Our customers weld long seams in ship, tank and girder shops, and many still push the welding head by hand.
We want a self-propelled tractor for submerged arc welding that runs on the plate and carries its own wire and flux.

1. Volume is 200 a year. It is a middle-priced product that must stay repairable for years.
2. It welds with one solid wire of 3 to 5 mm, at 1,000 A DC and 20 to 56 V without pause.
3. Wire speed can be chosen from 65 to 350 m/h and travel from 18 to 100 m/h. Steps are acceptable. The ratio between the two must not drift with load or mains voltage.
4. It makes butt welds upright and tilted up to 20 degrees, and fillet welds at 45 degrees against an upright plate on the operator's side. One person sets the tilt with full supplies aboard, and it stays put.
5. Wire stick-out and flux depth each adjust by at least 10 mm, around 45 mm, for butt welds.
6. It carries 15 kg of wire and at least 5 litres of flux.
7. It pulls 150 N along clean plate.
8. Upright, it fits within 850 x 420 x 650 mm. Empty, it weighs no more than 60 kg.
9. It withstands a 650 N lift at the carrying handle, 200 N pressed down on the guiding grip, and 6 N m on the tilt control at its stop.
10. Our rectifier supplies 36 V three-phase at fixed frequency, reversible, for 200 W of drive, through a 16-pole plug. Two welding cables, 19 mm thick, end in M12 lugs.
11. The operator needs start, stop, wire up, wire down and arc voltage setting, and must see volts and amps.
12. Flux dust must not reach the drives. No welding current may pass through frame or wheels.
13. We machine, cut, fold, weld and paint in-house. Foundries, moulders, extruders, platers and spring makers are within reach.

# The design

**One shaft for wire and wheels**

The hard sentence in the brief is that the ratio of wire to travel must not drift. Two 100 W motors would fit the supply, but each would slip by its own amount as its load changed, and each would need its own frame, bearings and lead. I take one 200 W cage motor, 2,800 rpm and 0.7 N m, lying along the direction of travel with a worm on each end of its shaft. The front worm feeds the wire and the rear one drives the wheels, so only gear teeth set the ratio. The price is that the wheels also turn while the wire is inched, unless the operator opens the wheel clutches first.

Travel needs about 2,000:1. Spur gears at 5:1 a pair would take five pairs and still have to turn the corner to the axle. Three worm stages of 14, 14 and 10 give 1,960:1. The feed needs two, 14 and 10, for 140:1. Each train also has a pair of module 1 change gears at 42 mm centres, with 84 teeth between them. The fitted 31:53 gives 2,800 / 239 = 11.7 rpm on a 41 mm roller, or 90 m/h of wire, and 25 m/h on 160 mm wheels. Pairs up to 23:61, used either way round, cover 58 to 410 m/h of wire and 16 to 114 m/h of travel.

The brief's 150 N pull is 12 N m at the axle. I size the last wheel for 20 N m, which is 250 N at the tyres. For the wire I allow 6 N m, which is 6 / 0.0205 = 290 N. At top speed these two torques take 8 W and 33 W. With about 30 % efficiency through three worms and 46 % through two, that is some 100 W from the motor. The motor could therefore overload the axle's worm wheel if the tractor jams. Slipping tyres and the friction clutches have to protect it. That they slip below 20 N m isn't shown; the clutches' tightening has to be set for it before release.

A plain helical wheel touches its worm at a point. I throat all five bronze wheels so that they touch along lines. I estimate 360 MPa on the slow ones at full torque, still to be tested. The gaps are ball-milled, since our hob cannot sink a throat. That costs machine time, but at this volume it needs no special tooling.

**A head that swings about the motor**

Reel, hopper, panel and feed must tilt together. If the tilt axis is the motor axis, the feed reducer simply walks round the motor's worm and stays in mesh. A quadrant with a clamp lever would be cheaper. But 15 kg of wire, 271 mm above the axis, pulls with 15 x 9.81 x 0.271 x sin 45° = 28 N m. With flux and metalwork I reckon on about 50 N m, and that would fall on the operator when the clamp opens. So a bronze ring with 88 teeth is fixed to the motor's front shield, and a single-start worm on the head walks round it, 4.1 degrees a turn.

Its lead angle is 4.9 degrees, so it locks while friction stays above about 0.09. A slipping worm would drop the head, and without friction it passes 50 / 88 = 0.57 N m on to its shaft. A spring under the knob therefore presses a washer, keyed to the shaft and faced with laminate, against the bracket. At a friction of 0.25 it brakes with 6 mm x 66 N/mm x 0.25 x 0.0125 m = 1.2 N m, twice what is needed. With no help from this brake, a hand at 6 N m against the stop puts 513 N on the worm's pitch circle and about 2.7 kN on the ring. This ring is throated too, and two or three teeth share the load. I estimate 80 MPa at the root, in bronze that yields near 140. A 12 mm pin between two ribs ends the range at 45 degrees each way.

The hopper's outlet goes ahead of the wire and the reel behind, with its axis 112 mm aft of the rear axle. The reel's space between radii of 100 and 146 mm, 77 mm deep, would hold 21 kg of solid steel. At 70 % filling that is 15 kg of wire.

**Keeping a live wire off the frame**

The wire passes three straightening rollers, the middle one on a screw slide with 6 mm of travel. A sprung idle roller then presses 4 mm wire onto the driven one with about 405 N: 4.4 mm x 146 N/mm x 46/73 of lever. Two copper jaws pass the current. One is fixed. The other rocks on a heel under two springs, so it suits 3 to 5 mm wire. The nozzle slides 16 mm on two slots for stick-out, and the flux spout slides 16 mm in its neck.

Every metal part that touches the wire is live. Phenolic laminate parts the nozzle, rollers and reel from the frame, and rubber tyres part the frame from the plate. The two chassis tubes sit in laminate sleeves as well, because the wire can touch them. The tubes keep 125 mm from the tilt axis, so the jaws and the flux spout swing past, with about 2 mm to spare at their lowest setting.

At 45 degrees the plain jaws would aim at the floor 160 mm from the middle, but a clutch knob reaches 190 and keeps the upright plate further out. For fillets I therefore supply a copper foot and long tip, cranked 10 degrees, which put the arc at 197 mm. A longer flux spout goes with them. The near chassis tube is drawn 61 mm forward to make room. The set rides on the back of the straightener plate.

**What 200 a year allows**

This volume suits sand castings with 1 degree of draft and 2 mm of machining stock: iron for the two reducer housings, aluminium for the shields and upper bracket. The motor frame is cut from a ribbed extrusion. Shafts are turned C45, plates and small blocks are milled, and the hopper and panel are laser-cut and folded. The reel is spun, and the tyres and knobs are pressed in simple moulds.

I buy the stator and rotor, 16 sealed ball bearings, seals, meters, buttons, socket and terminal strips. The panel is wired point to point. A 6 mm lead loops to the motor with slack for the tilt, and a twin clamp takes the drag of the welding cables before their lugs.

A throated wheel cannot slide along its axis under a worm. So each reducer receives its first wheel, and the motor shaft's worms are screwed into them before three tie rods close shields, frame and ring. The upper bracket then drops on from above, worm into ring. For service, two covers expose the change gears, and grease cups, nipples and a drain plug serve the reducers.

**Against the brief**

- Volume: met by these processes. Price: not costed, which is due before release. Repair: screws open both reducers and the bearings are standard, but a trial strip-down and a spares list are still needed.
- Wire: 3 to 5 mm met in the jaws. The fillet tip aboard is bored 4.4 mm for 4 mm wire and would not pass 5 mm wire. A second tip in the box, bored 5.4 mm, leaves that wire the same 5.4 - 5 = 0.4 mm of play. Fillets with 3 and 5 mm wire are to be tested.
- 1,000 A: to be tested. If the moving jaw takes half, its 25 mm² braid carries 20 A/mm². That is several times a braid's usual continuous load, so its heating has to be worked out and the braid thickened if it runs too hot.
- Speeds: range met with extra gear pairs; only 31:53 is fitted, and the others aren't in the model yet. Ratio: met in the gears; creep of tyres and wire is to be tested.
- Tilt: butt welds met, up to 25 degrees. From 33 to 42 degrees a tube lies in the wire's line, so the head passes there with the wire drawn back. At 45 the fillet set reaches the corner, but its crank brings the wire in 35 degrees above the plate, so 45 is missed at the wire itself. Three parts have to be worked out together. A flat near clutch knob, ending with its axle at 150 + 5 + 8 = 163 mm, lets the corner lie at 170. The foot then shifts the wire only (170 - 160) x sin 45° = 7 mm and releases it parallel to the head; 5 mm wire has to be tried through the two slight bends. The long spout, whose mouth reaches 170 mm or more, has to end short of the upright plate. It lies only about 31 degrees below level, so flux flow is to be tested. The drawn-out tube is held by half its clamp. Moving 50 N m takes about 1.3 N m at the knob and the brake another 1.2, together 2.5 N m plus bearing friction, so one hand sets it. Staying put under vibration is to be tested.
- Stick-out and flux depth: met upright, both 38 to 54 mm. Tilted 20 degrees, the same parts would give a stick-out of 48 to 64 mm and hold the middle of the spout's mouth at 45 to 60 mm, which misses a range around 45. For tilted welds the box therefore holds a second set of jaws and spout, 10 mm longer. It gives 48 - 10 = 38 to 64 - 10 = 54 mm of stick-out and 36 to 51 mm of flux, so both are met there too. These parts reach 24 mm from the wire's line at most, and at 20 degrees the tube stays 134 x sin 17° - 9 = 30 mm off. At their lowest they reach 123 + 10 = 133 mm from the tilt axis, so they must be raised before the head swings past a tube.
- Supplies: flux met upright, 6 litres to the brim. The 15 kg of wire rests on a guessed filling with nothing to spare, so a reel has to be wound, and deepened if it falls short. At 45 degrees a brim-full hopper spills some flux; how much is to be tested, and a lid must be added.
- Pull: the gearing gives 250 N; tyre grip is to be tested.
- Size: met, about 754 x 380 x 580 mm. Mass: met; I budget 46 kg, and my sum with the fillet set is nearer 50.
- Handle: its 11 x 18 mm bar over a 106 mm opening sees about 650 x 106 / 4 / 363 = 47 MPa. Sand-cast A356 yields near 80 even untreated, so the bar itself is met. The whole lifting path is to be proof-lifted.
- Grip: met. 200 N at 198 mm gives 233 MPa in the 12 mm shank, and bright-drawn steel yields near 400.
- Tilt control at 6 N m: met by calculation in the teeth, with the tooth estimate to be tested. The stop pin takes (2,700 x 0.088 + 50) / 0.056 = 5.1 kN; pin and ribs have yet to be calculated for that.
- Supply, plug, lugs, controls and meters: met, by a 36 V, 200 W motor, 16-pole socket, M12 lug bolt, four buttons, a voltage dial and two meters.
- Dust and stray current: sealed bearings, lip seals and laminate are in place; insulation and sealing are to be tested. The tilt ring's teeth are open and the feed cover leaves a 0.3 mm gap, so a shield and a gasket must be added.

The model below doesn't have the flat knob and the new foot and spout for 45 degrees yet, nor the longer jaws and spout, the second tip and the other gear pairs for the box, nor the hopper's lid, the tilt ring's shield and the feed cover's gasket, and its release waits for them all.

design.py (build123d, millimetres) builds the pieces and their assembly, and ends with product, the parts list, where each made piece names the folder of its shop programs. Its other words: bodies: what moves as one, the first standing still; joins: how the copies of a body hold; joints: a tree, each at 0 in the pose drawn; stops: copies that meet at the end of a range; couples: gears, screws, belts and cables; rolls: how it runs on the floor; springs: their two ends; cables: drawn only; order: each copy with the way it comes from, and how far; show: about six seconds of the product at work; along: threaded on before the wire is fixed; carries: the load of its use; yearly: how many are made in a year; spec: the ratings, loads, sizes and flows of such a product; drives: what moves each axis; tools: tool points with their payload. Part 1 of 5:

FILE: design.py
"""Submerged arc welding tractor: one motor drives the wire feed and the rear wheels."""

import functools
import math
from collections import namedtuple

from build123d import *


# ---------------------------------------------------------------- axes and layout
MOTOR_Z = 160  # motor and tilt axis, over the floor; the rear axle is at x = 0
REAR_D, FRONT_D = 160, 116
WHEELBASE = 334
WHEEL_OUT, TYRE_W, TYRE_RECESS = 150, 26, 3  # outer face of the tyres from the middle
AXLE_W = REAR_D / 2 - MOTOR_Z  # w is the height over the motor axis
HEAD_X = -217  # feed cross shafts; u is the distance behind them
TILT = 45
STOCK, DRAFT = 2, 1  # machining stock and draft of the castings
FIT, K5 = 0.03, 0.01  # interference of press fits, and of bearing journals
FLOAT = 0.2  # end play of the shafts
EDGE_BREAK = 0.3  # on cut edges that a hand meets
SPIGOT_PLAY, DOWEL_PLAY = 0.1, 0.1  # of the motor's registers, and of the second dowel in a plate

# Gearing: normal module, teeth, helix angle, starts of the worm, centre distance, wheel width, worm length
# The five wheels of the reducers are throated and touch their worms along a line. At 20 N m on the axle and 6 N m on the feed roller
# the slow ones bear 360 MPa, and the fast ones 150 MPa with the fitted change gears and 310 with the fastest pair
# The tilt ring is throated too: two or three of its teeth carry at once, also when the knob drives the head into a stop
# Each reducer is filled with 150 g of semi-fluid lithium gear grease, NLGI 0, which stands over its fast worms
Stage = namedtuple("Stage", "m z helix starts centres width length")
FAST = Stage(1.25, 28, 10, 2, 25, 12, 24)  # 14:1, once in the feed and twice in the travel drive
SLOW = Stage(2, 20, 12, 2, 30, 16, 26)  # 10:1, at the feed roller and at the axle
TILTING = Stage(2, 88, 4.8, 1, 100, 23, 36)  # locks itself; the width is that of the ring's toothed band
BACKLASH, WORM_PLAY = 0.1, 0.2
CHANGE_M, CHANGE_SMALL, CHANGE_LARGE = 1, 31, 53  # 90 m/h of wire, 25 m/h of travel; pairs to 23:61 give 58-410 and 16-114 m/h
CHANGE_CENTRES = CHANGE_M * (CHANGE_SMALL + CHANGE_LARGE) / 2
CHANGE_L, CHANGE_W, CHANGE_BORE, CHANGE_STUD = 14, 8, 10, 7.5
FEED_RATIO = FAST.z / FAST.starts * SLOW.z / SLOW.starts * CHANGE_LARGE / CHANGE_SMALL
TRAVEL_RATIO = FEED_RATIO * FAST.z / FAST.starts
MOTOR_RPM = 2800

# Standard parts
PITCH = {2.5: 0.45, 3: 0.5, 4: 0.7, 5: 0.8, 6: 1, 8: 1.25, 10: 1.5, 12: 1.75, 16: 2, 20: 1.5}
CLEAR = {2.5: 2.9, 3: 3.4, 4: 4.5, 5: 5.5, 6: 6.6, 8: 9, 10: 10.5, 12: 13}
CAP_HEAD = {4: 7, 5: 8.5, 6: 10, 8: 13}  # ISO 4762
PAN_HEAD = {2.5: (5, 2.1), 3: (5.6, 2.4), 4: (8, 3.1), 5: (9.5, 3.7), 6: (12, 3.6), 8: (16, 4.8)}  # ISO 7045, ISO 1580
HEXAGON = {2.5: (5, 1.7, 2), 3: (5.5, 2, 2.4), 4: (7, 2.8, 3.2), 6: (10, 4, 5.2), 8: (13, 5.3, 6.8), 10: (16, 6.4, 8.4), 12: (18, 7.5, 10.8)}  # flats, head, nut
WASHER = {4: (4.3, 9, 0.8), 8: (8.4, 16, 1.6), 12: (13, 24, 2.5)}  # ISO 7089
BEARING = {608: (8, 22, 7, 12.5), 6000: (10, 26, 8, 15.1), 6001: (12, 28, 8, 17.1), 6002: (15, 32, 9, 20.4), 6004: (20, 42, 12, 27), 6203: (17, 40, 12, 24.4)}
KEY = {3: (1.8, 1.4), 4: (2.5, 1.8), 6: (3.5, 2.8)}  # DIN 6885 A: depth in the shaft, depth in the hub
CONICAL = {6: (6.4, 14, 1.5), 8: (9.2, 18, 1.1)}  # DIN 6796 and DIN 2093 A, as tightened
LARGE_WASHER = {8: (8.4, 24, 2), 10: (10.5, 30, 2.5)}  # ISO 7093
SHOULDER = {8: (6, 11, 13, 5.5), 10: (8, 13, 16, 7)}  # ISO 7379: thread, its length, head, its height
STRIP_PITCH, STRIP_W, STRIP_H, STRIP_TUBE, STRIP_BORE, STRIP_CLAMP = 8, 16.5, 13, 4.4, 2.8, 4.2  # terminal strips for 2.5 mm2
STRIP_SEAT, STRIP_WIRE = 6.4, 3.4  # their fixing screws' seat and their wires, over the foot
RELIEF_HOLE, RELIEF_FLATS, RELIEF_HEAD, RELIEF_TAIL = 12, 10.8, 6.4, 9.6  # strain relief bushing for a 6 mm lead
BUSH_FLANGE, SEAL_W, LOCK_WASHER_T = 3, 7, 2
SEAL_LEAD = 4  # length of the cones that lead a seal's lip onto its land, DIN 3760; over a worm or a square a sleeve of rolled foil guards the lip, and is then drawn back and unrolled
PLUG_D, PLUG_L, PLUG_FIT = 16, 5, 0.1  # cup plugs, DIN 443
CLIP_GROOVE, CLIP_SLOT, CLIP_T = 7.6, 0.9, 0.8  # DIN 471, 8 mm
NIPPLE_THREAD, NIPPLE_TAP = 5.5, 8  # grease nipples M6, DIN 71412, and the depth of their holes
DRAIN_D, DRAIN_L, FINE_PITCH = 10, 8, 1  # taper screw plug, DIN 906

X, Y, Z = (1, 0, 0), (0, 1, 0), (0, 0, 1)
NX, NY, NZ = (-1, 0, 0), (0, -1, 0), (0, 0, -1)


# ---------------------------------------------------------------- features
def at(point, axis=Z, turn=0, x=None):
    """A place whose z is axis."""
    return Location(Plane(point, x or (Y if axis[0] else X), axis)) * Rot(0, 0, turn)


def polar(r, angles):
    return [(r * math.cos(math.radians(a)), r * math.sin(math.radians(a))) for a in angles]


def outline(points, plane=Plane.XY):
    """A closed outline through (a, b), or (a, b, radius) at a rounded corner."""
    with BuildSketch(plane) as sketch:
        with BuildLine():
            Polyline(*[p[:2] for p in points], close=True)
        make_face()
        for a, b, r in (p for p in points if len(p) > 2):
            fillet(sketch.vertices().sort_by_distance((a, b, 0))[0], r)
    return sketch.sketch


def panel(a0, a1, b0, b1, r=0, plane=Plane.XY):
    with BuildSketch(plane) as sketch:
        with Locations(((a0 + a1) / 2, (b0 + b1) / 2)):
            RectangleRounded(a1 - a0, b1 - b0, r) if r else Rectangle(a1 - a0, b1 - b0)
    return sketch.sketch


def disc(d, centre=(0, 0), plane=Plane.XY):
    with BuildSketch(plane) as sketch:
        with Locations(centre):
            Circle(d / 2)
    return sketch.sketch


def plane_x(x):
    """Sketches in y and z; extrudes toward +x."""
    return Plane.YZ.offset(x)


def plane_y(y):
    """Sketches in x and z; extrudes toward -y."""
    return Plane.XZ.offset(-y)


def plane_z(z):
    return Plane.XY.offset(z)


def stepped(z, steps, bore=(), chamfer=0.5):
    """Half section (r, z) of a turned piece from z on. steps and bore: (diameter, where it ends), or for a cone (first diameter, last diameter, where it ends)."""
    def chain(rows, side):
        points, start = [], z
        for *d, end in rows:
            points += [p for p in ((d[0] / 2, start), (d[-1] / 2, end)) if p not in points[-1:]]
            start = end
        (r0, z0), (r1, z1) = points[0], points[-1]
        first = [(r0 - side * chamfer, z0), (r0, z0 + chamfer)] if r0 and chamfer else points[:1]
        last = [(r1, z1 - chamfer), (r1 - side * chamfer, z1)] if r1 and chamfer else points[-1:]
        return first + points[1:-1] + last
    return chain(steps, 1) + chain(bore or [(0, steps[-1][1])], -1)[::-1]


def half_section(points):
    return outline(points, Plane.XZ)


# A hole: how it is made, its mouth, the way that the mouth looks, diameter, depth, and whether it goes through
Bore = namedtuple("Bore", "kind at axis d depth through")
LEAD_INS = {"ream": 0.4, "bore": 0.4, "funnel": 1.5}


def holes(kind, points, axis, d, depth, through=False):
    """kind: drill, flat (flat floor), funnel (countersunk), tap, fine (a fine thread, right through), ream or bore (both H7, with a lead-in)."""
    return [Bore(kind, tuple(p), axis, d, depth, through) for p in points]


def core_size(d):
    return round(round((d - PITCH[d]) / 0.1 + 0.01) * 0.1, 1)


def hole_body(h):
    r, mouth = h.d / 2, LEAD_INS.get(h.kind)
    wall = [(r + mouth, 0), (r, -mouth), (r, -h.depth)] if mouth else [(r, 0), (r, -h.depth)]
    if not h.through and h.kind == "tap":
        wall += [(core_size(h.d) / 2, -h.depth), (core_size(h.d) / 2, -h.depth - 2 * PITCH[h.d])]
    if not h.through and h.kind == "ream":
        wall += [(r - 0.1, -h.depth), (r - 0.1, -h.depth - 1)]
    point = 0 if h.through or h.kind in ("flat", "bore") else 0.36 * wall[-1][0]
    with BuildPart() as body:
        revolve(half_section([(0, 0), *wall, (0, wall[-1][1] - point)]), Axis.Z)
    return at(h.at, h.axis) * body.part


def dowel_holes(points, axis, depth, d=4):
    """The first dowel locates a plate, the second clocks it."""
    return [Bore("ream", tuple(p), axis, d + play, depth, True) for p, play in zip(points, (0, DOWEL_PLAY))]


def cut_holes(rows):
    for h in rows:
        add(hole_body(h), mode=Mode.SUBTRACT)


# A keyway in a shaft: key width, shaft diameter, middle along z, length, the side (+1 or -1 in x), and the height of a shoulder that it runs into
Keyway = namedtuple("Keyway", "w d z length side shoulder", defaults=[10, 1, 0])


def cut_keyways(rows):
    for k in rows:
        deep = KEY[k.w][0]
        with BuildSketch(Plane((k.side * (k.d / 2 - deep), 0, k.z), Z, (k.side, 0, 0)), mode=Mode.PRIVATE) as slot:
            SlotOverall(k.length, k.w)
        extrude(slot.sketch, deep + k.shoulder + 0.1, mode=Mode.SUBTRACT)


def key_place(k):
    return at((k.side * (k.d / 2 - KEY[k.w][0]), 0, k.z), (k.side, 0, 0), x=Z)


def broach_keyway(w, bore, z0, z1):
    extrude(panel(0, bore / 2 + KEY[w][1], -w / 2, w / 2, plane=plane_z(z0)), z1 - z0, mode=Mode.SUBTRACT)


def pitch_d(s):
    return s.m * s.z / math.cos(math.radians(s.helix))


def worm_d(s):
    """Tip, pitch and root diameter of a stage's worm."""
    d = 2 * s.centres - pitch_d(s)
    return round(d + 2 * s.m - 0.1, 1), d, d - 2.5 * s.m


def lead(s):
    return s.starts * math.pi * s.m / math.cos(math.radians(s.helix))


def groove_floor(s):
    return lead(s) / s.starts / 2 + WORM_PLAY - 2.5 * s.m * math.tan(math.radians(20))


@functools.cache
def toothed(m, z, width):
    """Involute teeth about z = 0, one of them on +x there."""
    alpha, r = math.radians(20), m * z / 2
    base, root, tip = r * math.cos(alpha), r - 1.25 * m, r + m

    def half(radius):
        a = math.acos(min(base / radius, 1))
        return math.degrees(math.pi / 2 / z - BACKLASH / 2 / r + math.tan(alpha) - alpha - math.tan(a) + a)

    def spot(radius, angle):
        return (*polar(radius, [angle])[0], -width / 2)

    low, edges = max(base, root), []
    for k in range(z):
        a = 360 * k / z
        for side in (-1, 1):
            edges.append(Edge.make_three_point_arc(*[spot(q, a + side * half(q)) for q in (low, (low + tip) / 2, tip)]))
            if low > root:
                edges.append(Edge.make_line(spot(root, a + side * half(low)), spot(low, a + side * half(low))))
        edges.append(Edge.make_three_point_arc(*[spot(tip, a + side * half(tip)) for side in (-1, 0, 1)]))
        edges.append(Edge.make_three_point_arc(spot(root, a + half(low)), spot(root, a + 180 / z), spot(root, a + 360 / z - half(low))))
    return Solid.extrude(Face(Wire(edges)), (0, 0, width))


@functools.cache
def worm_thread(s, hand=1):
    """A stage's worm about z = 0, where a groove lies on +x."""
    tip, _, root = worm_d(s)
    floor, over = groove_floor(s) / 2, tip / 2 + 0.2
    mouth = floor + (over - root / 2) * math.tan(math.radians(20))
    section = half_section([(root / 2, -floor), (over, -mouth), (over, mouth), (root / 2, floor)]).face()
    groove = Solid.sweep(section, Wire(Helix(lead(s), lead(s), tip / 2, lefthand=hand < 0, mode=Mode.PRIVATE).edges()), is_frenet=True)
    body = Rot(0, 0, 37) * Solid.make_cylinder(tip / 2, s.length, plane_z(-s.length / 2))
    step = lead(s) / s.starts
    count = math.ceil((s.length / 2 + mouth) / step)
    for k in range(1 - count - s.starts, count):
        body = body.cut(Pos(0, 0, k * step) * groove)
    return body.solid()


# A worm on a shaft: its stage, its middle along z, and its hand
Worm = namedtuple("Worm", "stage z hand", defaults=[1])


def cut_worms(rows):
    for w in rows:
        extrude(disc(worm_d(w.stage)[0] + 1, plane=plane_z(w.z - w.stage.length / 2)), w.stage.length, mode=Mode.SUBTRACT)
        add(Pos(0, 0, w.z) * worm_thread(w.stage, w.hand))


def worm_step(w, before):
    """The two steps of a shaft that lead up to a worm's end."""
    return [(before, w.z - w.stage.length / 2), (worm_d(w.stage)[0], w.z + w.stage.length / 2)]


def stud_step(d, start, end):
    """A relief and a thread that runs to the end."""
    return [(round(d - 1.5 * PITCH[d], 1), start + 1.5 * PITCH[d]), (d, end)]


def drafted(sketch, amount, edge=0):
    """A cast body that leans in from the sketch, with a rounded far edge."""
    way = sketch.faces()[0].normal_at() * math.copysign(1, amount)
    face = sketch.faces()[0] if amount > 0 else -sketch.faces()[0]
    with BuildPart() as body:
        extrude(face, abs(amount), taper=DRAFT)
        if edge:
            fillet(body.faces().sort_by(Axis((0, 0, 0), way))[-1].edges(), edge)
    return body.part


def turned(profile, bores=(), keyways=(), worms=()):
    with BuildPart() as piece:
        revolve(half_section(profile), Axis.Z)
        cut_worms(worms)
        cut_keyways(keyways)
        cut_holes(bores)
    return piece.part


def plate(sketch, thickness, bores=()):
    with BuildPart() as piece:
        extrude(sketch, thickness)
        cut_holes(bores)
    return piece.part


def flat_points(points, z):
    return [(a, b, z) for a, b in points]


def folded(strips, bends, t):
    """Sheet from z = 0 to t along +y. strips: rows (y, x0, x1) of each flat; bends: (angle, radius) between them, + folds up."""
    place = Location()
    with BuildPart() as sheet:
        for rows, bend in zip(strips, [*bends, None]):
            corners = list(dict.fromkeys([(x1, y) for y, _, x1 in rows] + [(x0, y) for y, x0, _ in rows[::-1]]))
            extrude(outline(corners, Plane(place)), t, dir=Plane(place).z_dir)
            if bend:
                (angle, r), (y, x0, x1) = bend, rows[-1]
                hinge = place * Pos(0, y, t + r if angle > 0 else -r)
                revolve(place * panel(x0, x1, 0, t, plane=plane_y(y)), Axis(hinge.position, Plane(hinge).x_dir * math.copysign(1, angle)), abs(angle))
                place = hinge * Rot(angle, 0, 0) * Pos(0, -y, -t - r if angle > 0 else r)
    return sheet.part


def brushed(blank, t, reach=math.inf):
    """A sheet piece that is too large for the tumbler: its cut edges, as far as y = reach, are broken by hand, with an abrasive brush, before welding and painting."""
    def is_cut(edge):
        normals = [face.normal_at(edge @ 0.5) for face in piece.faces() if edge in face.edges()]
        return normals[0].dot(normals[-1]) < 0.5 and abs(edge.length - t) > 0.001 and (edge @ 0.5).Y < reach

    with BuildPart() as piece:
        add(blank)
        chamfer(piece.edges().filter_by(is_cut), EDGE_BREAK)
    return piece.part


def setback(angle, r):
    return r * math.tan(math.radians(abs(angle)) / 2)


# ---------------------------------------------------------------- standard parts
def shank(d, length):
    return [(0, -length), (d / 2 - min(0.6, 0.12 * d), -length), (d / 2, min(0.6, 0.12 * d) - length), (d / 2, 0)]


def hexagon(flats, plane=Plane.XY):
    with BuildSketch(plane) as sketch:
        RegularPolygon(flats / 2, 6, major_radius=False)
    return sketch.sketch


def hex_body(flats, h):
    c = 0.06 * flats
    with BuildPart() as body:
        extrude(hexagon(flats), h)
        revolve(half_section([(0, 0), (flats / 2, 0), (0.59 * flats, c), (0.59 * flats, h - c), (flats / 2, h), (0, h)]), Axis.Z, mode=Mode.INTERSECT)
    return body.part


@functools.cache
def make_cap_screw(d, length):
    r = CAP_HEAD[d] / 2
    with BuildPart() as screw:
        revolve(half_section([*shank(d, length), (r, 0), (r, 0.9 * d), (r - 0.1 * d, d), (0, d)]), Axis.Z)
        extrude(hexagon(0.78 * d, plane_z(0.45 * d)), d, mode=Mode.SUBTRACT)
    return screw.part


@functools.cache
def make_pan_screw(d, length, slotted=False):
    head, h = PAN_HEAD[d]
    with BuildPart() as screw:
        revolve(half_section([*shank(d, length), (head / 2, 0), (head / 2, h, 0.55 * h), (0, h)]), Axis.Z)
        extrude(panel(-head, head, -d / 8, d / 8, plane=plane_z(0.6 * h)) if slotted else panel(-d / 2, d / 2, -d / 10, d / 10, plane=plane_z(h / 2)), h, mode=Mode.SUBTRACT)
        if not slotted:
            extrude(panel(-d / 10, d / 10, -d / 2, d / 2, plane=plane_z(h / 2)), h, mode=Mode.SUBTRACT)
    return screw.part


@functools.cache
def make_bolt(d, length):
    with BuildPart() as bolt:
        revolve(half_section([*shank(d, length), (0, 0)]), Axis.Z)
        add(hex_body(*HEXAGON[d][:2]))
    return bolt.part


@functools.cache
def make_set_screw(d, length):
    with BuildPart() as screw:
        revolve(half_section([*shank(d, length), (0, 0)]), Axis.Z)
        extrude(hexagon(d / 2), -0.6 * d, mode=Mode.SUBTRACT)
    return screw.part


@functools.cache
def make_nut(d, thin=False):
    with BuildPart() as nut:
        add(hex_body(HEXAGON[d][0], d / 2 if thin else HEXAGON[d][2]))
        extrude(disc(d), d, mode=Mode.SUBTRACT)
    return nut.part


def make_lock_nut(d):
    """ISO 10511."""
    flats, _, h = HEXAGON[d]
    r, top = 0.47 * flats, h + 1 + 0.2 * d
    with BuildPart() as nut:
        add(make_nut(d))
        revolve(half_section([(d / 2, h), (r, h), (r, top, 0.11 * d), (d / 2, top)]), Axis.Z)
    return nut.part


@functools.cache
def make_lock_washer():
    """DIN 127 B, M8, pressed flat."""
    with BuildPart() as washer:
        add(make_ring(8.8, 14.8, LOCK_WASHER_T))
        with Locations(Location((7.4, 0, 1), (30, 0, 0))):
            Box(7.4, 0.5, 8, mode=Mode.SUBTRACT)
    return washer.part


@functools.cache
def make_panel_nut(d, flats, h):
    with BuildPart() as nut:
        add(hex_body(flats, h) if h > 0.13 * flats else plate(hexagon(flats), h))
        extrude(disc(d), h, mode=Mode.SUBTRACT)
    return nut.part


def make_thumb_screw(d, length):
    return turned([*shank(d, length), (d, 0), (d, 1.5 * d), (2 * d, 1.5 * d, 0.4), (2 * d, 1.5 * d + 3.5, 0.4), (0, 1.5 * d + 3.5)])


def make_cup_plug():
    r = (PLUG_D + PLUG_FIT) / 2
    return turned([(0, 0), (r, 0, 1.5), (r, PLUG_L), (r - 1, PLUG_L), (r - 1, 1, 0.5), (0, 1)])


@functools.cache
def make_grease_nipple(angled=False):
    """Form A, or form B, whose head leans 45 degrees toward +x."""
    flats, body, knee, neck = (9, 8, 4.5, 5) if angled else (7, 3, 3, 0)
    head = [(3, neck), (2.45, neck + 1.4), (2.45, neck + 2.8), (3.25, neck + 3.8), (3.25, neck + 4.9), (1.6, neck + 7.5), (1, neck + 7.5), (1, neck + 6.8), (0, neck + 7.4)]
    with BuildPart() as nipple:
        revolve(half_section([*shank(6, NIPPLE_THREAD), (0, 0)]), Axis.Z)
        extrude(Rot(0, 0, 30) * hexagon(flats), body)
        add(Pos(0, 0, knee) * Rot(0, 45 * angled, 0) * turned([(0, 0), *[(3, 0)] * angled, *head]))
        extrude(disc(2.5, plane=plane_z(knee)), -knee - NIPPLE_THREAD, mode=Mode.SUBTRACT)
    return nipple.part


def make_drain_plug():
    with BuildPart() as plug:
        revolve(half_section(stepped(-DRAIN_L, [(DRAIN_D, 0)], chamfer=0.6)), Axis.Z)
        extrude(hexagon(5), -4, mode=Mode.SUBTRACT)
    return plug.part


def make_rod(d, length):
    return turned([*shank(d, length), (0, 0)])


def make_washer(d):
    return make_ring(*WASHER[d])


@functools.cache
def make_ring(bore, outside, width):
    """Washers, plain bushes, spring pins, and coil springs at their fitted length."""
    return turned(stepped(0, [(outside, width)], [(bore, width)], 0))


@functools.cache
def make_dowel(d, length):
    return turned(stepped(0, [(d, length)], chamfer=0.1 * d))


@functools.cache
def make_inner_ring(number):
    bore, _, width, land = BEARING[number]
    return make_ring(bore, land, width)


@functools.cache
def make_outer_ring(number):
    _, outside, width, land = BEARING[number]
    return turned(stepped(0, [(outside, width)], [(land + 0.2, width)], 0.3))


@functools.cache
def make_flanged_bush(bore, length):
    return turned(stepped(BUSH_FLANGE - length, [(bore + 6, 0), (bore + 12, BUSH_FLANGE)], [(bore, BUSH_FLANGE)], 0.4))


@functools.cache
def make_shaft_seal(d, outside):
    r, h = d / 2, (outside - d) / 2
    case = [(0.93, 0), (1, 0.1), (1, 0.9), (0.93, 1), (0.76, 1), (0.72, 0.95), (0.72, 0.28)]
    lip = [(0.3, 0.28), (0.25, 0.42), (0.36, 0.6), (0.36, 0.88), (0.23, 0.95), (0, 0.72), (0.205, 0.28), (0.22, 0)]
    return turned([(r + a * h, b * SEAL_W) for a, b in case] + [(r + a * SEAL_W, b * SEAL_W) for a, b in lip])


@functools.cache
def make_key(w, length=10):
    with BuildPart() as key:
        with BuildSketch():
            SlotOverall(length, w)
        extrude(amount=w)
    return key.part


@functools.cache
def make_circlip():
    with BuildPart() as clip:
        with BuildSketch():
            with Locations((0, 0.3)):
                Circle(5)
            with Locations((0, -4.6)):
                RectangleRounded(6.6, 4.2, 1)
            Circle(CLIP_GROOVE / 2, mode=Mode.SUBTRACT)
            Rectangle(1.8, 8, align=(Align.CENTER, Align.MAX), mode=Mode.SUBTRACT)
        extrude(amount=CLIP_T)
    return clip.part


@functools.cache
def make_shoulder_screw(d, length):
    m, thread_l, head, h = SHOULDER[d]
    with BuildPart() as screw:
        revolve(half_section(stepped(-thread_l, [(m, -2.7), (0.77 * m, 0), (d - 0.04, length), (head, length + h)])), Axis.Z)
        extrude(hexagon(d / 2, plane_z(length + h)), -0.6 * h, mode=Mode.SUBTRACT)
    return screw.part


def make_grommet():
    return turned(stepped(-2, [(25, 0), (20, 3), (25, 5)], [(15, 5)], 0.5))


def relief_hole(plane):
    with BuildSketch(plane) as hole:
        Circle(RELIEF_HOLE / 2)
        Rectangle(2 * RELIEF_HOLE, RELIEF_FLATS, mode=Mode.INTERSECT)
    return hole.sketch


@functools.cache
def make_strain_relief():
    r = RELIEF_HOLE / 2
    with BuildPart() as bushing:
        revolve(half_section([(3, -RELIEF_TAIL), (r - 0.9, -RELIEF_TAIL), (r + 0.5, -2.5), (r - 0.1, -2.5), (r - 0.1, 0), (3, 0)]), Axis.Z)
        extrude(panel(-10, 10, 0.1 - RELIEF_FLATS / 2, RELIEF_FLATS / 2 - 0.1), -RELIEF_TAIL, mode=Mode.INTERSECT)
        revolve(half_section([(3, 0), (7.5, 0), (7.5, RELIEF_HEAD, 0.8), (3, RELIEF_HEAD)]), Axis.Z)
        extrude(panel(-10, 10, -6.6, 6.6), RELIEF_TAIL, both=True, mode=Mode.INTERSECT)
        extrude(panel(-10, 10, -0.15, 0.15), -RELIEF_TAIL, mode=Mode.SUBTRACT)
    return bushing.part


def strip_screws(poles):
    return [side * STRIP_PITCH * (poles - 2) / 2 for side in (-1, 1)]


UPRIGHT_ON = (Align.CENTER, Align.CENTER, Align.MIN)


def strip_clamps(poles, z):
    return [(STRIP_PITCH * (k - (poles - 1) / 2), y, z) for k in range(poles) for y in (-STRIP_CLAMP, STRIP_CLAMP)]


@functools.cache
def make_strip_housing(poles):
    with BuildPart() as housing:
        Box(STRIP_PITCH * poles - 3, 5.1, 2.5, align=UPRIGHT_ON)
        with GridLocations(STRIP_PITCH, 1, poles, 1):
            Box(STRIP_PITCH - 1, STRIP_W, STRIP_SEAT, align=UPRIGHT_ON)
        with Locations(*strip_clamps(poles, 0)):
            Cylinder(3.05, STRIP_H, align=UPRIGHT_ON)
        with GridLocations(STRIP_PITCH, 1, poles - 1, 1):
            Cylinder(1.35, STRIP_H, align=UPRIGHT_ON, mode=Mode.SUBTRACT)
        with Locations(*strip_clamps(poles, STRIP_WIRE)[::2]):
            Cylinder(STRIP_TUBE / 2 + 0.03, 2 * STRIP_W, rotation=(90, 0, 0), mode=Mode.SUBTRACT)
        for r, z in ((1.75, STRIP_WIRE), (2.25, STRIP_WIRE + STRIP_TUBE / 2)):
            with Locations(*strip_clamps(poles, z)):
                Cylinder(r, STRIP_H, align=UPRIGHT_ON, mode=Mode.SUBTRACT)
    return housing.part


@functools.cache
def make_strip_tubes(poles):
    with BuildPart() as tubes:
        with Locations((0, 0, STRIP_WIRE)), GridLocations(STRIP_PITCH, 1, poles, 1):
            Cylinder(STRIP_TUBE / 2, STRIP_W - 4, rotation=(90, 0, 0))
            Cylinder(STRIP_BORE / 2, STRIP_W, rotation=(90, 0, 0), mode=Mode.SUBTRACT)
        with Locations(*strip_clamps(poles, STRIP_WIRE)):
            Cylinder(1.28, STRIP_H, align=UPRIGHT_ON, mode=Mode.SUBTRACT)
    return tubes.part


@functools.cache
def make_strip_clamps(poles):
    tip, top = STRIP_WIRE + STRIP_BORE / 2, STRIP_H - 1.5
    with BuildPart() as screws:
        with Locations(*strip_clamps(poles, tip)):
            Cylinder(1.25, top - tip, align=UPRIGHT_ON)
        with Locations(*strip_clamps(poles, top)):
            Cylinder(2, 1.75, align=(Align.CENTER, Align.CENTER, Align.MAX))
            Box(5, 0.8, 1.8, mode=Mode.SUBTRACT)
    return screws.part


# ---------------------------------------------------------------- motor: each piece has z along the tractor's x
FRAME_X0, FRAME_X1 = -120, -16
FRAME_D, RIB_ROOT, RIB_COUNT, RIB_GAP = 136, 130, 36, 3.6
STATOR_D, STATOR_BORE, STACK, WINDING, AIR_GAP = 120, 62, 50, 18, 0.4
STATOR_FIT, STATOR_STOP, STATOR_PIN = 0.1, 118.5, 12  # the warmed frame is shrunk on up to a shoulder and grips to 90 C; a pin, drilled after that, takes the torque
FRAME_L, MOTOR_MID = FRAME_X1 - FRAME_X0, (FRAME_X0 + FRAME_X1) / 2
TIE_R, TIE_ANGLES = 74, (90, 180, 315)
TIE_POINTS = polar(TIE_R, TIE_ANGLES)
RING_X0, RING_X1 = -181, -150
SHIELD_D, SHIELD_SPIGOT, RING_PILOT = 132, 4, 100
FOOT_W, FOOT_HALF, FOOT_BOLTS, FOOT_BOLT_X = -82, 46, (-30, 0, 30), -135
LUG_X1, NECK_X1, NECK_D, LUG_R, SHIELD_PARTING = -1, 13, 122, 10, -5
FLANGE_X1, FLANGE_PILOT, FLANGE_SCREWS = 27, 80, polar(52, (35, 90, 145, 325))
BEARING_X = (-138, -12)  # the front faces of the two motor bearings
BOX_ANGLE, BOX_X, BOX_L, BOX_W, BOX_H, BOX_WALL = 50, -83, 70, 44, 22, 2.4
BOX_SCREWS, LEAD_X = [(-26, -13), (26, 13)], -20
RATING_ANGLE, RATING_X, RATING_L, RATING_W, RATING_SCREWS = 125, -67, 66, 22, (-29, 29)
BOX_SEAT = at((*polar(FRAME_D / 2, [BOX_ANGLE])[0], BOX_X - FRAME_X0), (*polar(1, [BOX_ANGLE])[0], 0), x=Z)
RIB_HALF = math.radians(180 / RIB_COUNT) - RIB_GAP / FRAME_D
RATING_SEAT = at((*polar(FRAME_D / 2 * math.cos(RIB_HALF), [RATING_ANGLE])[0], RATING_X - FRAME_X0), (*polar(1, [RATING_ANGLE])[0], 0), x=Z)


def on(seat, points):
    return [tuple((seat * Pos(*p)).position) for p in points]


def normal(seat):
    return tuple(Plane(seat).z_dir)


FRAME_BORE = stepped(0, [(FRAME_D, FRAME_L)], [(STATOR_D, SHIELD_SPIGOT + 1), (STATOR_STOP, (FRAME_L - STACK) / 2), (STATOR_D, FRAME_L)])[4:]
FRAME_WALL, PIN_X = (FRAME_D - STATOR_D) / 2, MOTOR_MID - BOX_X
FRAME_HOLES = [*holes("tap", on(BOX_SEAT, BOX_SCREWS), normal(BOX_SEAT), 4, 11, True),
               *holes("drill", on(BOX_SEAT, [(LEAD_X, 0)]), normal(BOX_SEAT), 12, 10, True), *holes("drill", on(BOX_SEAT, [(PIN_X, 0)]), normal(BOX_SEAT), 4, FRAME_WALL + 0.5, True),
               *holes("tap", on(BOX_SEAT, [(0, y) for y in strip_screws(3)]), normal(BOX_SEAT), 2.5, 6.2),
               *holes("tap", on(RATING_SEAT, [(x, 0) for x in RATING_SCREWS]), normal(RATING_SEAT), 3, 5)]


def frame_section():
    """Ribs all round, with a flat land for the terminal box."""
    step, half = 360 / RIB_COUNT, math.degrees(RIB_GAP / FRAME_D)
    points = []
    for k in range(RIB_COUNT):
        a = step * k
        if abs(a - BOX_ANGLE) > 25:
            points += [(q + a, r) for q, r in ((-half, FRAME_D / 2), (-half / 2, RIB_ROOT / 2), (half / 2, RIB_ROOT / 2), (half, FRAME_D / 2))]
    lean = math.degrees(math.atan2(BOX_W, FRAME_D))
    points += [(BOX_ANGLE + side * q, r) for side in (-1, 1) for q, r in ((lean, math.hypot(BOX_W, FRAME_D) / 2), (lean + 2, FRAME_D / 2))]
    return [polar(r, [a])[0] for a, r in sorted(points)]


def make_motor_frame():
    with BuildPart() as frame:
        extrude(outline(frame_section()), FRAME_L, dir=Z)
        revolve(half_section([(0, 0), (0, FRAME_L), *FRAME_BORE]), Axis.Z, mode=Mode.SUBTRACT)
        cut_holes(FRAME_HOLES)
    return frame.part


def make_stator():
    half = STACK / 2
    coil = [(STATOR_D / 2 - 8, half), (STATOR_D / 2 - 8, half + WINDING, 7), (STATOR_BORE / 2 + 3, half + WINDING, 7), (STATOR_BORE / 2 + 3, half), (STATOR_BORE / 2, half)]
    r = (STATOR_D + STATOR_FIT) / 2
    return turned([(r, -half), (r, half), *coil, *[(p[0], -p[1], *p[2:]) for p in coil[::-1]]], holes("drill", flat_points(polar(r, [BOX_ANGLE]), 0), normal(BOX_SEAT), 4, STATOR_PIN - FRAME_WALL + 0.5))


def make_rotor():
    half, d = STACK / 2, STATOR_BORE - 2 * AIR_GAP
    return turned(stepped(-half - 8, [(d - 4, -half), (d, half), (d - 4, half + 8)], [(36, -half), (22, half), (36, half + 8)]))


CROSS_X = 55  # first travel shaft
MOTOR_WORMS = [Worm(FAST, HEAD_X), Worm(FAST, CROSS_X, -1)]  # opposite hands: the wire goes down as the hopper leads
MOTOR_SHAFT = stepped(HEAD_X - FAST.length / 2 - 3, [
    *worm_step(MOTOR_WORMS[0], 11), (11, HEAD_X + 26), (14.8, RING_X1 - 6 - SEAL_LEAD), (14.8, 17 + K5, RING_X1 - 6), (17 + K5, BEARING_X[0] + 12),
    (21, MOTOR_MID - STACK / 2), (22 + FIT, MOTOR_MID + STACK / 2), (26, MOTOR_MID + STACK / 2 + 5), (21, BEARING_X[1]),
    (17 + K5, NECK_X1 + 3), (17 + K5, 14.8, NECK_X1 + 3 + SEAL_LEAD), (14.8, CROSS_X - 26), *worm_step(MOTOR_WORMS[1], 11), (11, CROSS_X + FAST.length / 2 + 3)])


def make_motor_shaft():
    return turned(MOTOR_SHAFT, worms=MOTOR_WORMS)


def shield_dish(x, way):
    """The room for the end winding, round the bearing boss; the face at x looks along way."""
    deep = 13 * way
    return half_section([(28, x + way * STOCK), (29, x - deep, 3), (54, x - deep, 3), (55, x + way * STOCK)])


def front_shield_casting():
    x0, x1 = RING_X1 - 2 - STOCK, FRAME_X0 + SHIELD_SPIGOT + STOCK
    with BuildSketch(plane_z(x0)) as face:
        Circle(SHIELD_D / 2 + 0.5)
        add(panel(-FOOT_HALF, FOOT_HALF, FOOT_W - STOCK - 0.5, -30, 4))
        fillet(face.vertices().filter_by(lambda v: -55 < v.Y < -35), 8)
    with BuildPart() as casting:
        add(drafted(face.sketch, x1 - x0))
        revolve(shield_dish(x1 - STOCK, 1), Axis.Z, mode=Mode.SUBTRACT)
    return casting.part


FRONT_SHIELD_HOLES = [*holes("bore", [(0, 0, FRAME_X0 + SHIELD_SPIGOT)], Z, 40, FRAME_X0 + SHIELD_SPIGOT - BEARING_X[0]),
                      *holes("flat", [(0, 0, BEARING_X[0])], Z, 28, BEARING_X[0] - RING_X1 + 2, True),
                      *holes("bore", [(0, 0, RING_X1 - 2)], NZ, 30, SEAL_W + 2),
                      *holes("ream", [(0, -57, RING_X1)], NZ, 6, 8),
                      *holes("tap", [(y, FOOT_W, FOOT_BOLT_X) for y in FOOT_BOLTS], NY, 8, 15.5)]


def cut_spigot(x, height, bore):
    """Cuts the end beyond x down to a spigot of that height (signed) for a bore."""
    way, d = math.copysign(1, height), bore - SPIGOT_PLAY
    revolve(half_section([(d / 2, x), (120, x), (120, x + way * 12), (0, x + way * 12), (0, x + height), (d / 2, x + height)]), Axis.Z, mode=Mode.SUBTRACT)


def make_front_shield():
    with BuildPart() as shield:
        add(front_shield_casting())
        cut_spigot(FRAME_X0, SHIELD_SPIGOT, STATOR_D)
        cut_spigot(RING_X1, -2, RING_PILOT)
        extrude(panel(-60, 60, FOOT_W - 10, FOOT_W, plane=plane_z(RING_X1)), FRAME_X0 - RING_X1, mode=Mode.SUBTRACT)
        cut_holes(FRONT_SHIELD_HOLES)
    return shield.part


def rear_shield_casting():
    x0 = FRAME_X1 - SHIELD_SPIGOT - STOCK
    with BuildSketch(plane_z(SHIELD_PARTING)) as flange:
        Circle(FRAME_D / 2)
        for angle in TIE_ANGLES:
            add(Rot(0, 0, angle) * panel(50, TIE_R + 7.5, -LUG_R, LUG_R, LUG_R - 2))
        fillet(flange.vertices().filter_by(lambda v: abs(math.hypot(v.X, v.Y) - FRAME_D / 2) < 0.01 and abs(v.Y) > 1), 4)
    with BuildPart() as casting:
        add(drafted(flange.sketch, x0 - SHIELD_PARTING))
        add(drafted(flange.sketch, LUG_X1 + 1.5 - SHIELD_PARTING, 2))
        add(drafted(disc(NECK_D, plane=plane_z(LUG_X1)), NECK_X1 + 3 + STOCK - LUG_X1))
        revolve(shield_dish(x0 + STOCK, -1), Axis.Z, mode=Mode.SUBTRACT)
    return casting.part


REAR_SHIELD_HOLES = [*holes("bore", [(0, 0, FRAME_X1 - SHIELD_SPIGOT)], NZ, 40, BEARING_X[1] + 12 + FLOAT - FRAME_X1 + SHIELD_SPIGOT),
                     *holes("flat", [(0, 0, BEARING_X[1] + 12 + FLOAT)], NZ, 28, NECK_X1 + 3 - BEARING_X[1] - 12 - FLOAT, True),
                     *holes("bore", [(0, 0, NECK_X1 + 3)], Z, 30, SEAL_W + 3),
                     *holes("flat", flat_points(TIE_POINTS, LUG_X1 + 1.5), Z, 13, 1.5),
                     *holes("drill", flat_points(TIE_POINTS, LUG_X1), Z, CLEAR[6], LUG_X1 - FRAME_X1, True),
                     *holes("tap", flat_points(FLANGE_SCREWS, NECK_X1), Z, 6, 13.5)]


def make_rear_shield():
    with BuildPart() as shield:
        add(rear_shield_casting())
        cut_spigot(FRAME_X1, -SHIELD_SPIGOT, STATOR_D)
        cut_spigot(NECK_X1, 3, FLANGE_PILOT)
        cut_holes(REAR_SHIELD_HOLES)
    return shield.part


TIE_X0, TIE_X1, TIE_THREAD = RING_X1 - 12, LUG_X1 + 9, 16
TIE_ROD = stepped(0, [(6, TIE_X1 - TIE_X0)])


def make_tie_rod():
    return turned(TIE_ROD)


BOX_CABLE, BOX_EDGE = 19, 4
BOX_HOLES = holes("drill", flat_points(BOX_SCREWS, BOX_H), Z, CLEAR[4], BOX_H, True)
BOX_RELIEF = Pos(BOX_CABLE, 0, BOX_H)
LEAD_BUSH = stepped(-8, [(11.94, 0), (14, 1)], [(9, 1)])


def make_terminal_box():
    a, b, (x, y) = BOX_L / 2 - BOX_WALL, BOX_W / 2 - BOX_WALL, (v - 5.5 for v in BOX_SCREWS[1])
    half = [(a, -b, 5.5), (a, y, 5.5), (x, y, 4), (x, b, 5.5)]
    with BuildPart() as box:
        extrude(panel(-BOX_L / 2, BOX_L / 2, -BOX_W / 2, BOX_W / 2, 8), BOX_H)
        fillet(box.faces().sort_by(Axis.Z)[-1].edges(), BOX_EDGE)
        extrude(outline(half + [(-u, -v, r) for u, v, r in half]), BOX_H - BOX_WALL, dir=Z, mode=Mode.SUBTRACT)
        extrude(relief_hole(Plane(BOX_RELIEF)), -BOX_WALL, mode=Mode.SUBTRACT)
        cut_holes(BOX_HOLES)
    return box.part


def make_lead_bush():
    return turned(LEAD_BUSH)


def data_plate(length, width, screws):
    with BuildSketch() as flat:
        RectangleRounded(length, width, 2)
        with Locations(*screws):
            Circle(CLEAR[3] / 2, mode=Mode.SUBTRACT)
    return flat.sketch


def rating_flat():
    return data_plate(RATING_L, RATING_W, [(x, 0) for x in RATING_SCREWS])


def make_rating_plate():
    return plate(rating_flat(), 1)


# ---------------------------------------------------------------- tilt ring and trunnion
FEED_U0, FEED_U1 = -31, 33  # front and back of the feed housing
TEETH_X = HEAD_X + 50
RIM_D = 182.5  # the gaps run out in the rim, which backs the teeth at both ends
JOURNAL_D, RING_WEB, RING_RECESS = 60, RING_X1 - 14, RING_X1 - 7
STOP_R, STOP_D, STOP_ANGLE, STOP_RIB = 56, 12, 108, 10  # a pin on the head meets two ribs in the ring's dish
STOP_GAP = math.degrees(math.asin(((STOP_D + STOP_RIB) / 2 - 0.2) / STOP_R))
RING_HUB = HEAD_X + FEED_U1 + 0.05
RING_THROAT = worm_d(TILTING)[1] / 2 - TILTING.m  # radius of the teeth's tips about the worm's axis
DISH_R = 68
RING_DISH = [(36, RING_HUB), (37, RING_WEB, 3), (DISH_R, RING_WEB, 3), (DISH_R + 1, RING_X0)]
TILT_RING = [(JOURNAL_D / 2 + 0.5, RING_HUB), *RING_DISH, (RIM_D / 2 - 1, RING_X0), (RIM_D / 2, RING_X0 + 1),
             (RIM_D / 2, RING_X1 - 1), (RIM_D / 2 - 1, RING_X1), (RING_PILOT / 2 + 0.5, RING_X1), (RING_PILOT / 2, RING_X1 - 0.5), (RING_PILOT / 2, RING_RECESS),
             (JOURNAL_D / 2 + 0.5, RING_RECESS), (JOURNAL_D / 2, RING_RECESS - 0.5), (JOURNAL_D / 2, RING_HUB + 0.5)]
RING_HOLES = [*holes("tap", flat_points(TIE_POINTS, RING_X1), Z, 6, 14), *holes("ream", [(0, -57, RING_X1)], Z, 6, 8.5)]


def stop_ribs():
    rib = drafted(panel(34, DISH_R + 3, -STOP_RIB / 2, STOP_RIB / 2, plane=plane_z(RING_WEB)), RING_X0 + 1.5 - RING_WEB)
    return [Rot(0, 0, STOP_ANGLE + side * (TILT + STOP_GAP)) * rib for side in (-1, 1)]


def make_tilt_ring():
    with BuildPart() as ring:
        revolve(half_section(TILT_RING), Axis.Z)
        revolve(disc(2 * RING_THROAT, (TILTING.centres, TEETH_X), Plane.XZ), Axis.Z, mode=Mode.SUBTRACT)
        add(stop_ribs())
        cut_holes(RING_HOLES)
        with PolarLocations(0, TILTING.z, 180 / TILTING.z):
            add(Pos(0, 0, TEETH_X) * tooth_gap(TILTING, RIM_D / 2, points=3), mode=Mode.SUBTRACT)
    return ring.part


TRUNNION_L, TRUNNION_PILOT, TRUNNION_SCREWS = RING_RECESS + 0.05 - HEAD_X - FEED_U1, 28, polar(21, (45, 135, 225, 315))
# Grease comes through the housing's wall into one of four ways, whichever way round the trunnion is bolted on, and so to a groove in the middle of the journal
WAY_D, WAY_R, GROOVE_D, GROOVE_END = 3, 26.5, 54, 15
TRUNNION = stepped(-4, [(TRUNNION_PILOT - 0.04, 0), (JOURNAL_D - 0.06, GROOVE_END - WAY_D), (GROOVE_D, GROOVE_END), (JOURNAL_D - 0.06, TRUNNION_L), (76, TRUNNION_L + 4.5)], [(20, TRUNNION_L + 4.5)])
TRUNNION_WAYS = holes("drill", flat_points(polar(WAY_R, range(0, 360, 90)), 0), NZ, WAY_D, GROOVE_END - 1)
TRUNNION_SEAT = 21
TRUNNION_HOLES = [*holes("flat", flat_points(TRUNNION_SCREWS, TRUNNION_L + 4.5), Z, 11, TRUNNION_L + 4.5 - TRUNNION_SEAT),
                  *holes("drill", flat_points(TRUNNION_SCREWS, TRUNNION_SEAT), Z, CLEAR[6], TRUNNION_SEAT, True)]


def make_trunnion():
    return turned(TRUNNION, TRUNNION_HOLES + TRUNNION_WAYS)


# ---------------------------------------------------------------- gears that both reducers share
ROOT_ROUND = 0.3  # height of the round floor between the teeth of a throated wheel, in modules


def wheel_profile(s, bore):
    return stepped(-s.width / 2, [(pitch_d(s) + 2 * s.m, s.width / 2)], [(bore, s.width / 2)], 0.4)


def throat(s):
    """Radius of the gaps' floor about the worm's axis."""
    return worm_d(s)[1] / 2 + 1.25 * s.m


def throat_floor(s, z, over=0):
    return s.centres - math.sqrt((throat(s) - over) ** 2 - z ** 2)


def flank_point(s, r, z, side, hand=1):
    """The furthest that the worm's thread sweeps to one side of the gap on +x, at radius r and height z, as worm and wheel turn together."""
    limit, pitch_r, sweep = math.acos(min(throat_floor(s, z) / r, 1)), pitch_d(s) / 2, []
    for a in (limit * k / 60 for k in range(-60, 61)):
        depth = s.centres - r * math.cos(a)
        half = lead(s) / s.starts / 4 + BACKLASH / 2 - (math.hypot(depth, z) - worm_d(s)[1] / 2) * math.tan(math.radians(20))
        middle = hand * lead(s) * math.atan2(z, depth) / math.tau
        sweep.append(side * (a + (middle - r * math.sin(a)) / pitch_r) + half / pitch_r)
    return (*polar(r, [side * math.degrees(max(sweep))])[0], z)


def tooth_gap(s, tip, hand=1, points=8):
    """The gap on +x of a worm wheel about z = 0, whose blank has the radius tip. points: along each flank; the flat ones of a large wheel take three."""
    shares = [(k / (points - 1)) ** 1.5 for k in range(points)]
    with BuildPart() as gap:
        for z in ((s.width / 2 + 0.2) * k / 4 for k in range(-4, 5)):
            floor, low = throat_floor(s, z), throat_floor(s, z, ROOT_ROUND * s.m)
            high = max(tip, low) + 0.3
            flanks = [[flank_point(s, low + (high - low) * share, z, side, hand)[:2] for share in shares] for side in (-1, 1)]
            middle = [sum(pair) / 2 for pair in zip(*[flank_point(s, floor, z, side, hand)[:2] for side in (-1, 1)])]
            with BuildSketch(plane_z(z)):
                with BuildLine():
                    for flank in flanks:
                        add(Edge.make_spline([Vector(p) for p in flank], parameters=shares))
                    ThreePointArc(flanks[0][0], tuple(middle), flanks[1][0])
                    Line(flanks[0][-1], flanks[1][-1])
                make_face()
        loft()
    return gap.part


@functools.cache
def throated(s, hand=1):
    """A worm wheel's teeth about z = 0, one of them on +x there."""
    tip = pitch_d(s) / 2 + s.m
    with BuildPart() as teeth:
        Cylinder(tip, s.width)
        with PolarLocations(0, s.z, 180 / s.z):
            add(tooth_gap(s, tip, hand), mode=Mode.SUBTRACT)
    return teeth.part


def worm_wheel(s, bore, key, teeth):
    with BuildPart() as wheel:
        add(teeth)
        cut_holes(holes("ream", [(0, 0, s.width / 2)], Z, bore, s.width / 2, True) + holes("ream", [(0, 0, -s.width / 2)], NZ, bore, s.width / 2, True))
        broach_keyway(key, bore, -s.width / 2, s.width / 2)
    return wheel.part

def make_fast_wheel():
    return worm_wheel(FAST, 12, 4, throated(FAST))


def make_left_wheel():
    return worm_wheel(FAST, 12, 4, throated(FAST, -1))


def make_slow_wheel():
    return worm_wheel(SLOW, 20, 6, throated(SLOW))


WHEEL_SPACER_L = 11.9
WHEEL_SPACER = stepped(0, [(15, WHEEL_SPACER_L)], [(12.1, WHEEL_SPACER_L)], 0.3)  # keeps a fast wheel against its shoulder


def make_wheel_spacer():
    return turned(WHEEL_SPACER)


def change_profile(z, bore=CHANGE_BORE):
    return stepped(0, [(15, 1.5), (18, CHANGE_L - CHANGE_W), (CHANGE_M * (z + 2), CHANGE_L)], [(bore, CHANGE_L)], 0.3)


def change_gear(z):
    with BuildPart() as gear:
        revolve(half_section(stepped(0, [(15, 1.5), (18, CHANGE_L - CHANGE_W / 2)], chamfer=0.3)), Axis.Z)
        add(Pos(0, 0, CHANGE_L - CHANGE_W / 2) * toothed(CHANGE_M, z, CHANGE_W))
        revolve(half_section([(0, 0), (0, CHANGE_L), *change_profile(z)[-4:]]), Axis.Z, mode=Mode.SUBTRACT)
        broach_keyway(3, CHANGE_BORE, 0, CHANGE_L)
    return gear.part


def make_small_change_gear():
    return change_gear(CHANGE_SMALL)


def make_large_change_gear():
    return change_gear(CHANGE_LARGE)


def change_end(z):
    """The end of a shaft that takes a change gear from z on, with its M8 stud."""
    return [(CHANGE_BORE - 0.02, z + CHANGE_L - 0.5), *stud_step(8, z + CHANGE_L - 0.5, z + CHANGE_L + CHANGE_STUD)]


# ---------------------------------------------------------------- travel reducer: origin on the motor axis, over the axle
PARTING_X, BACK_X, PLATE_T, COVER_L = 20, 82, 10, 26
CROSS_W = -FAST.centres
LAY_W = CROSS_W - FAST.centres  # the two lengthwise shafts
LAY_Y = -30
DRIVE_Y = LAY_Y - CHANGE_CENTRES
LOBE_R, ROOM_R, ROOM_X = 36, 23, 34
BARREL_R, BARREL_BLEND, TUNNEL_D = 27, 5, 24
AXLE_SEAT = 90  # inner faces of the axle bearings
CROSS_FACE, CROSS_NEAR = 32, -58
CUPS = [(CROSS_X, 0, BARREL_R - 1.5), (CROSS_X, -42, 1.5)]
AXLE_CAP_SCREWS, CROSS_CAP_SCREWS = polar(26.5, (20, 160, 270)), polar(23.5, (90, 210, 330))
LID_SCREWS = [(DRIVE_Y - 21, LAY_W - 21), (DRIVE_Y - 21, LAY_W + 21), (LAY_Y + 21, LAY_W - 21), (LAY_Y + 8, LAY_W + 29)]
LID_DOWELS = [(DRIVE_Y - 29.5, LAY_W), (LAY_Y + 29.5, LAY_W)]
COVER_SCREWS = [((LAY_Y + DRIVE_Y) / 2, LAY_W + side * 31) for side in (-1, 1)]
EYE_SCREWS = [(BACK_X + PLATE_T / 2, y, LAY_W - LOBE_R) for y in (-58, -44)]
CROSS_CAP_SEAT, AXLE_CAP_SEAT = at((CROSS_X, CROSS_FACE, CROSS_W), Y), at((0, -AXLE_SEAT, AXLE_W), NY)


def across(x, points):
    return [(x, y, w) for y, w in points]


def lengthwise(y, points):
    return [(u, y, w) for u, w in points]


def lobes(r, plane):
    with BuildSketch(plane) as sketch:
        with Locations(((LAY_Y + DRIVE_Y) / 2, LAY_W)):
            SlotCenterToCenter(CHANGE_CENTRES, 2 * r)
    return sketch.sketch


def travel_room(end):
    with BuildPart() as room:
        extrude(lobes(ROOM_R, plane_x(ROOM_X)), end - ROOM_X)
        extrude(panel(-48, 14, CROSS_W - 22, CROSS_W + 21, 4, plane_x(ROOM_X)), 42)
        extrude(panel(-62, -48, CROSS_W - 18.5, 0, 4, plane_x(ROOM_X)), 42, mode=Mode.SUBTRACT)
    return room.part


def axle_boss(y0, y1, r):
    """A block about the axle that is round toward the front."""
    side = panel(y0, y1, AXLE_W - r, AXLE_W + r, 3, plane_x(PARTING_X))
    with BuildPart(mode=Mode.PRIVATE) as corners:
        extrude(panel(-2 * r, 0, AXLE_W - 2 * r, AXLE_W + 2 * r, plane=plane_y(y1)), y1 - y0)
        extrude(disc(2 * r, (0, AXLE_W), plane_y(y1)), y1 - y0, mode=Mode.SUBTRACT)
    with BuildPart() as boss:
        add(drafted(side, -PARTING_X - r - 1))
        add(corners.part, mode=Mode.SUBTRACT)
        add(drafted(side, 13, 2))
    return boss.part


def travel_casting():
    parting = plane_x(PARTING_X)
    with BuildSketch(parting) as body:
        add(lobes(LOBE_R + 1, Plane.XY))
        add(panel(-64, CROSS_FACE + 2.5, CROSS_W - 31, CROSS_W + 28, 7))
        Circle(BARREL_R + 1)
        fillet(body.vertices().filter_by(lambda v: abs(math.hypot(v.X, v.Y) - BARREL_R - 1) < 0.01 and v.Y > 1 and v.X < 0), 5)
    arm = panel(-40, AXLE_SEAT - 4, AXLE_W - 16, AXLE_W + 18, 4, parting)
    with BuildPart() as casting:
        add(drafted(body.sketch, BACK_X + STOCK - PARTING_X))
        add(drafted(disc(SHIELD_D, plane=parting), NECK_X1 - STOCK - PARTING_X))
        add(drafted(disc(SHIELD_D, plane=parting), FLANGE_X1 - PARTING_X, 3))
        add(at((FLANGE_X1, 0, 0), X) * turned([(BARREL_R, -1), (BARREL_R + 8, -1), (BARREL_R + 8, 0), (BARREL_R + 0.9, 0, BARREL_BLEND), (BARREL_R + 0.7, 8), (BARREL_R, 8)]))
        add(axle_boss(-AXLE_SEAT - 2.5, -52, 32))
        add(drafted(disc(37, (DRIVE_Y, LAY_W), parting), -57, 4))
        add(drafted(arm, -6, 2))
        add(drafted(arm, 12, 2))
        add(axle_boss(AXLE_SEAT - 10, AXLE_SEAT + 14.5, 28))
    return casting.part
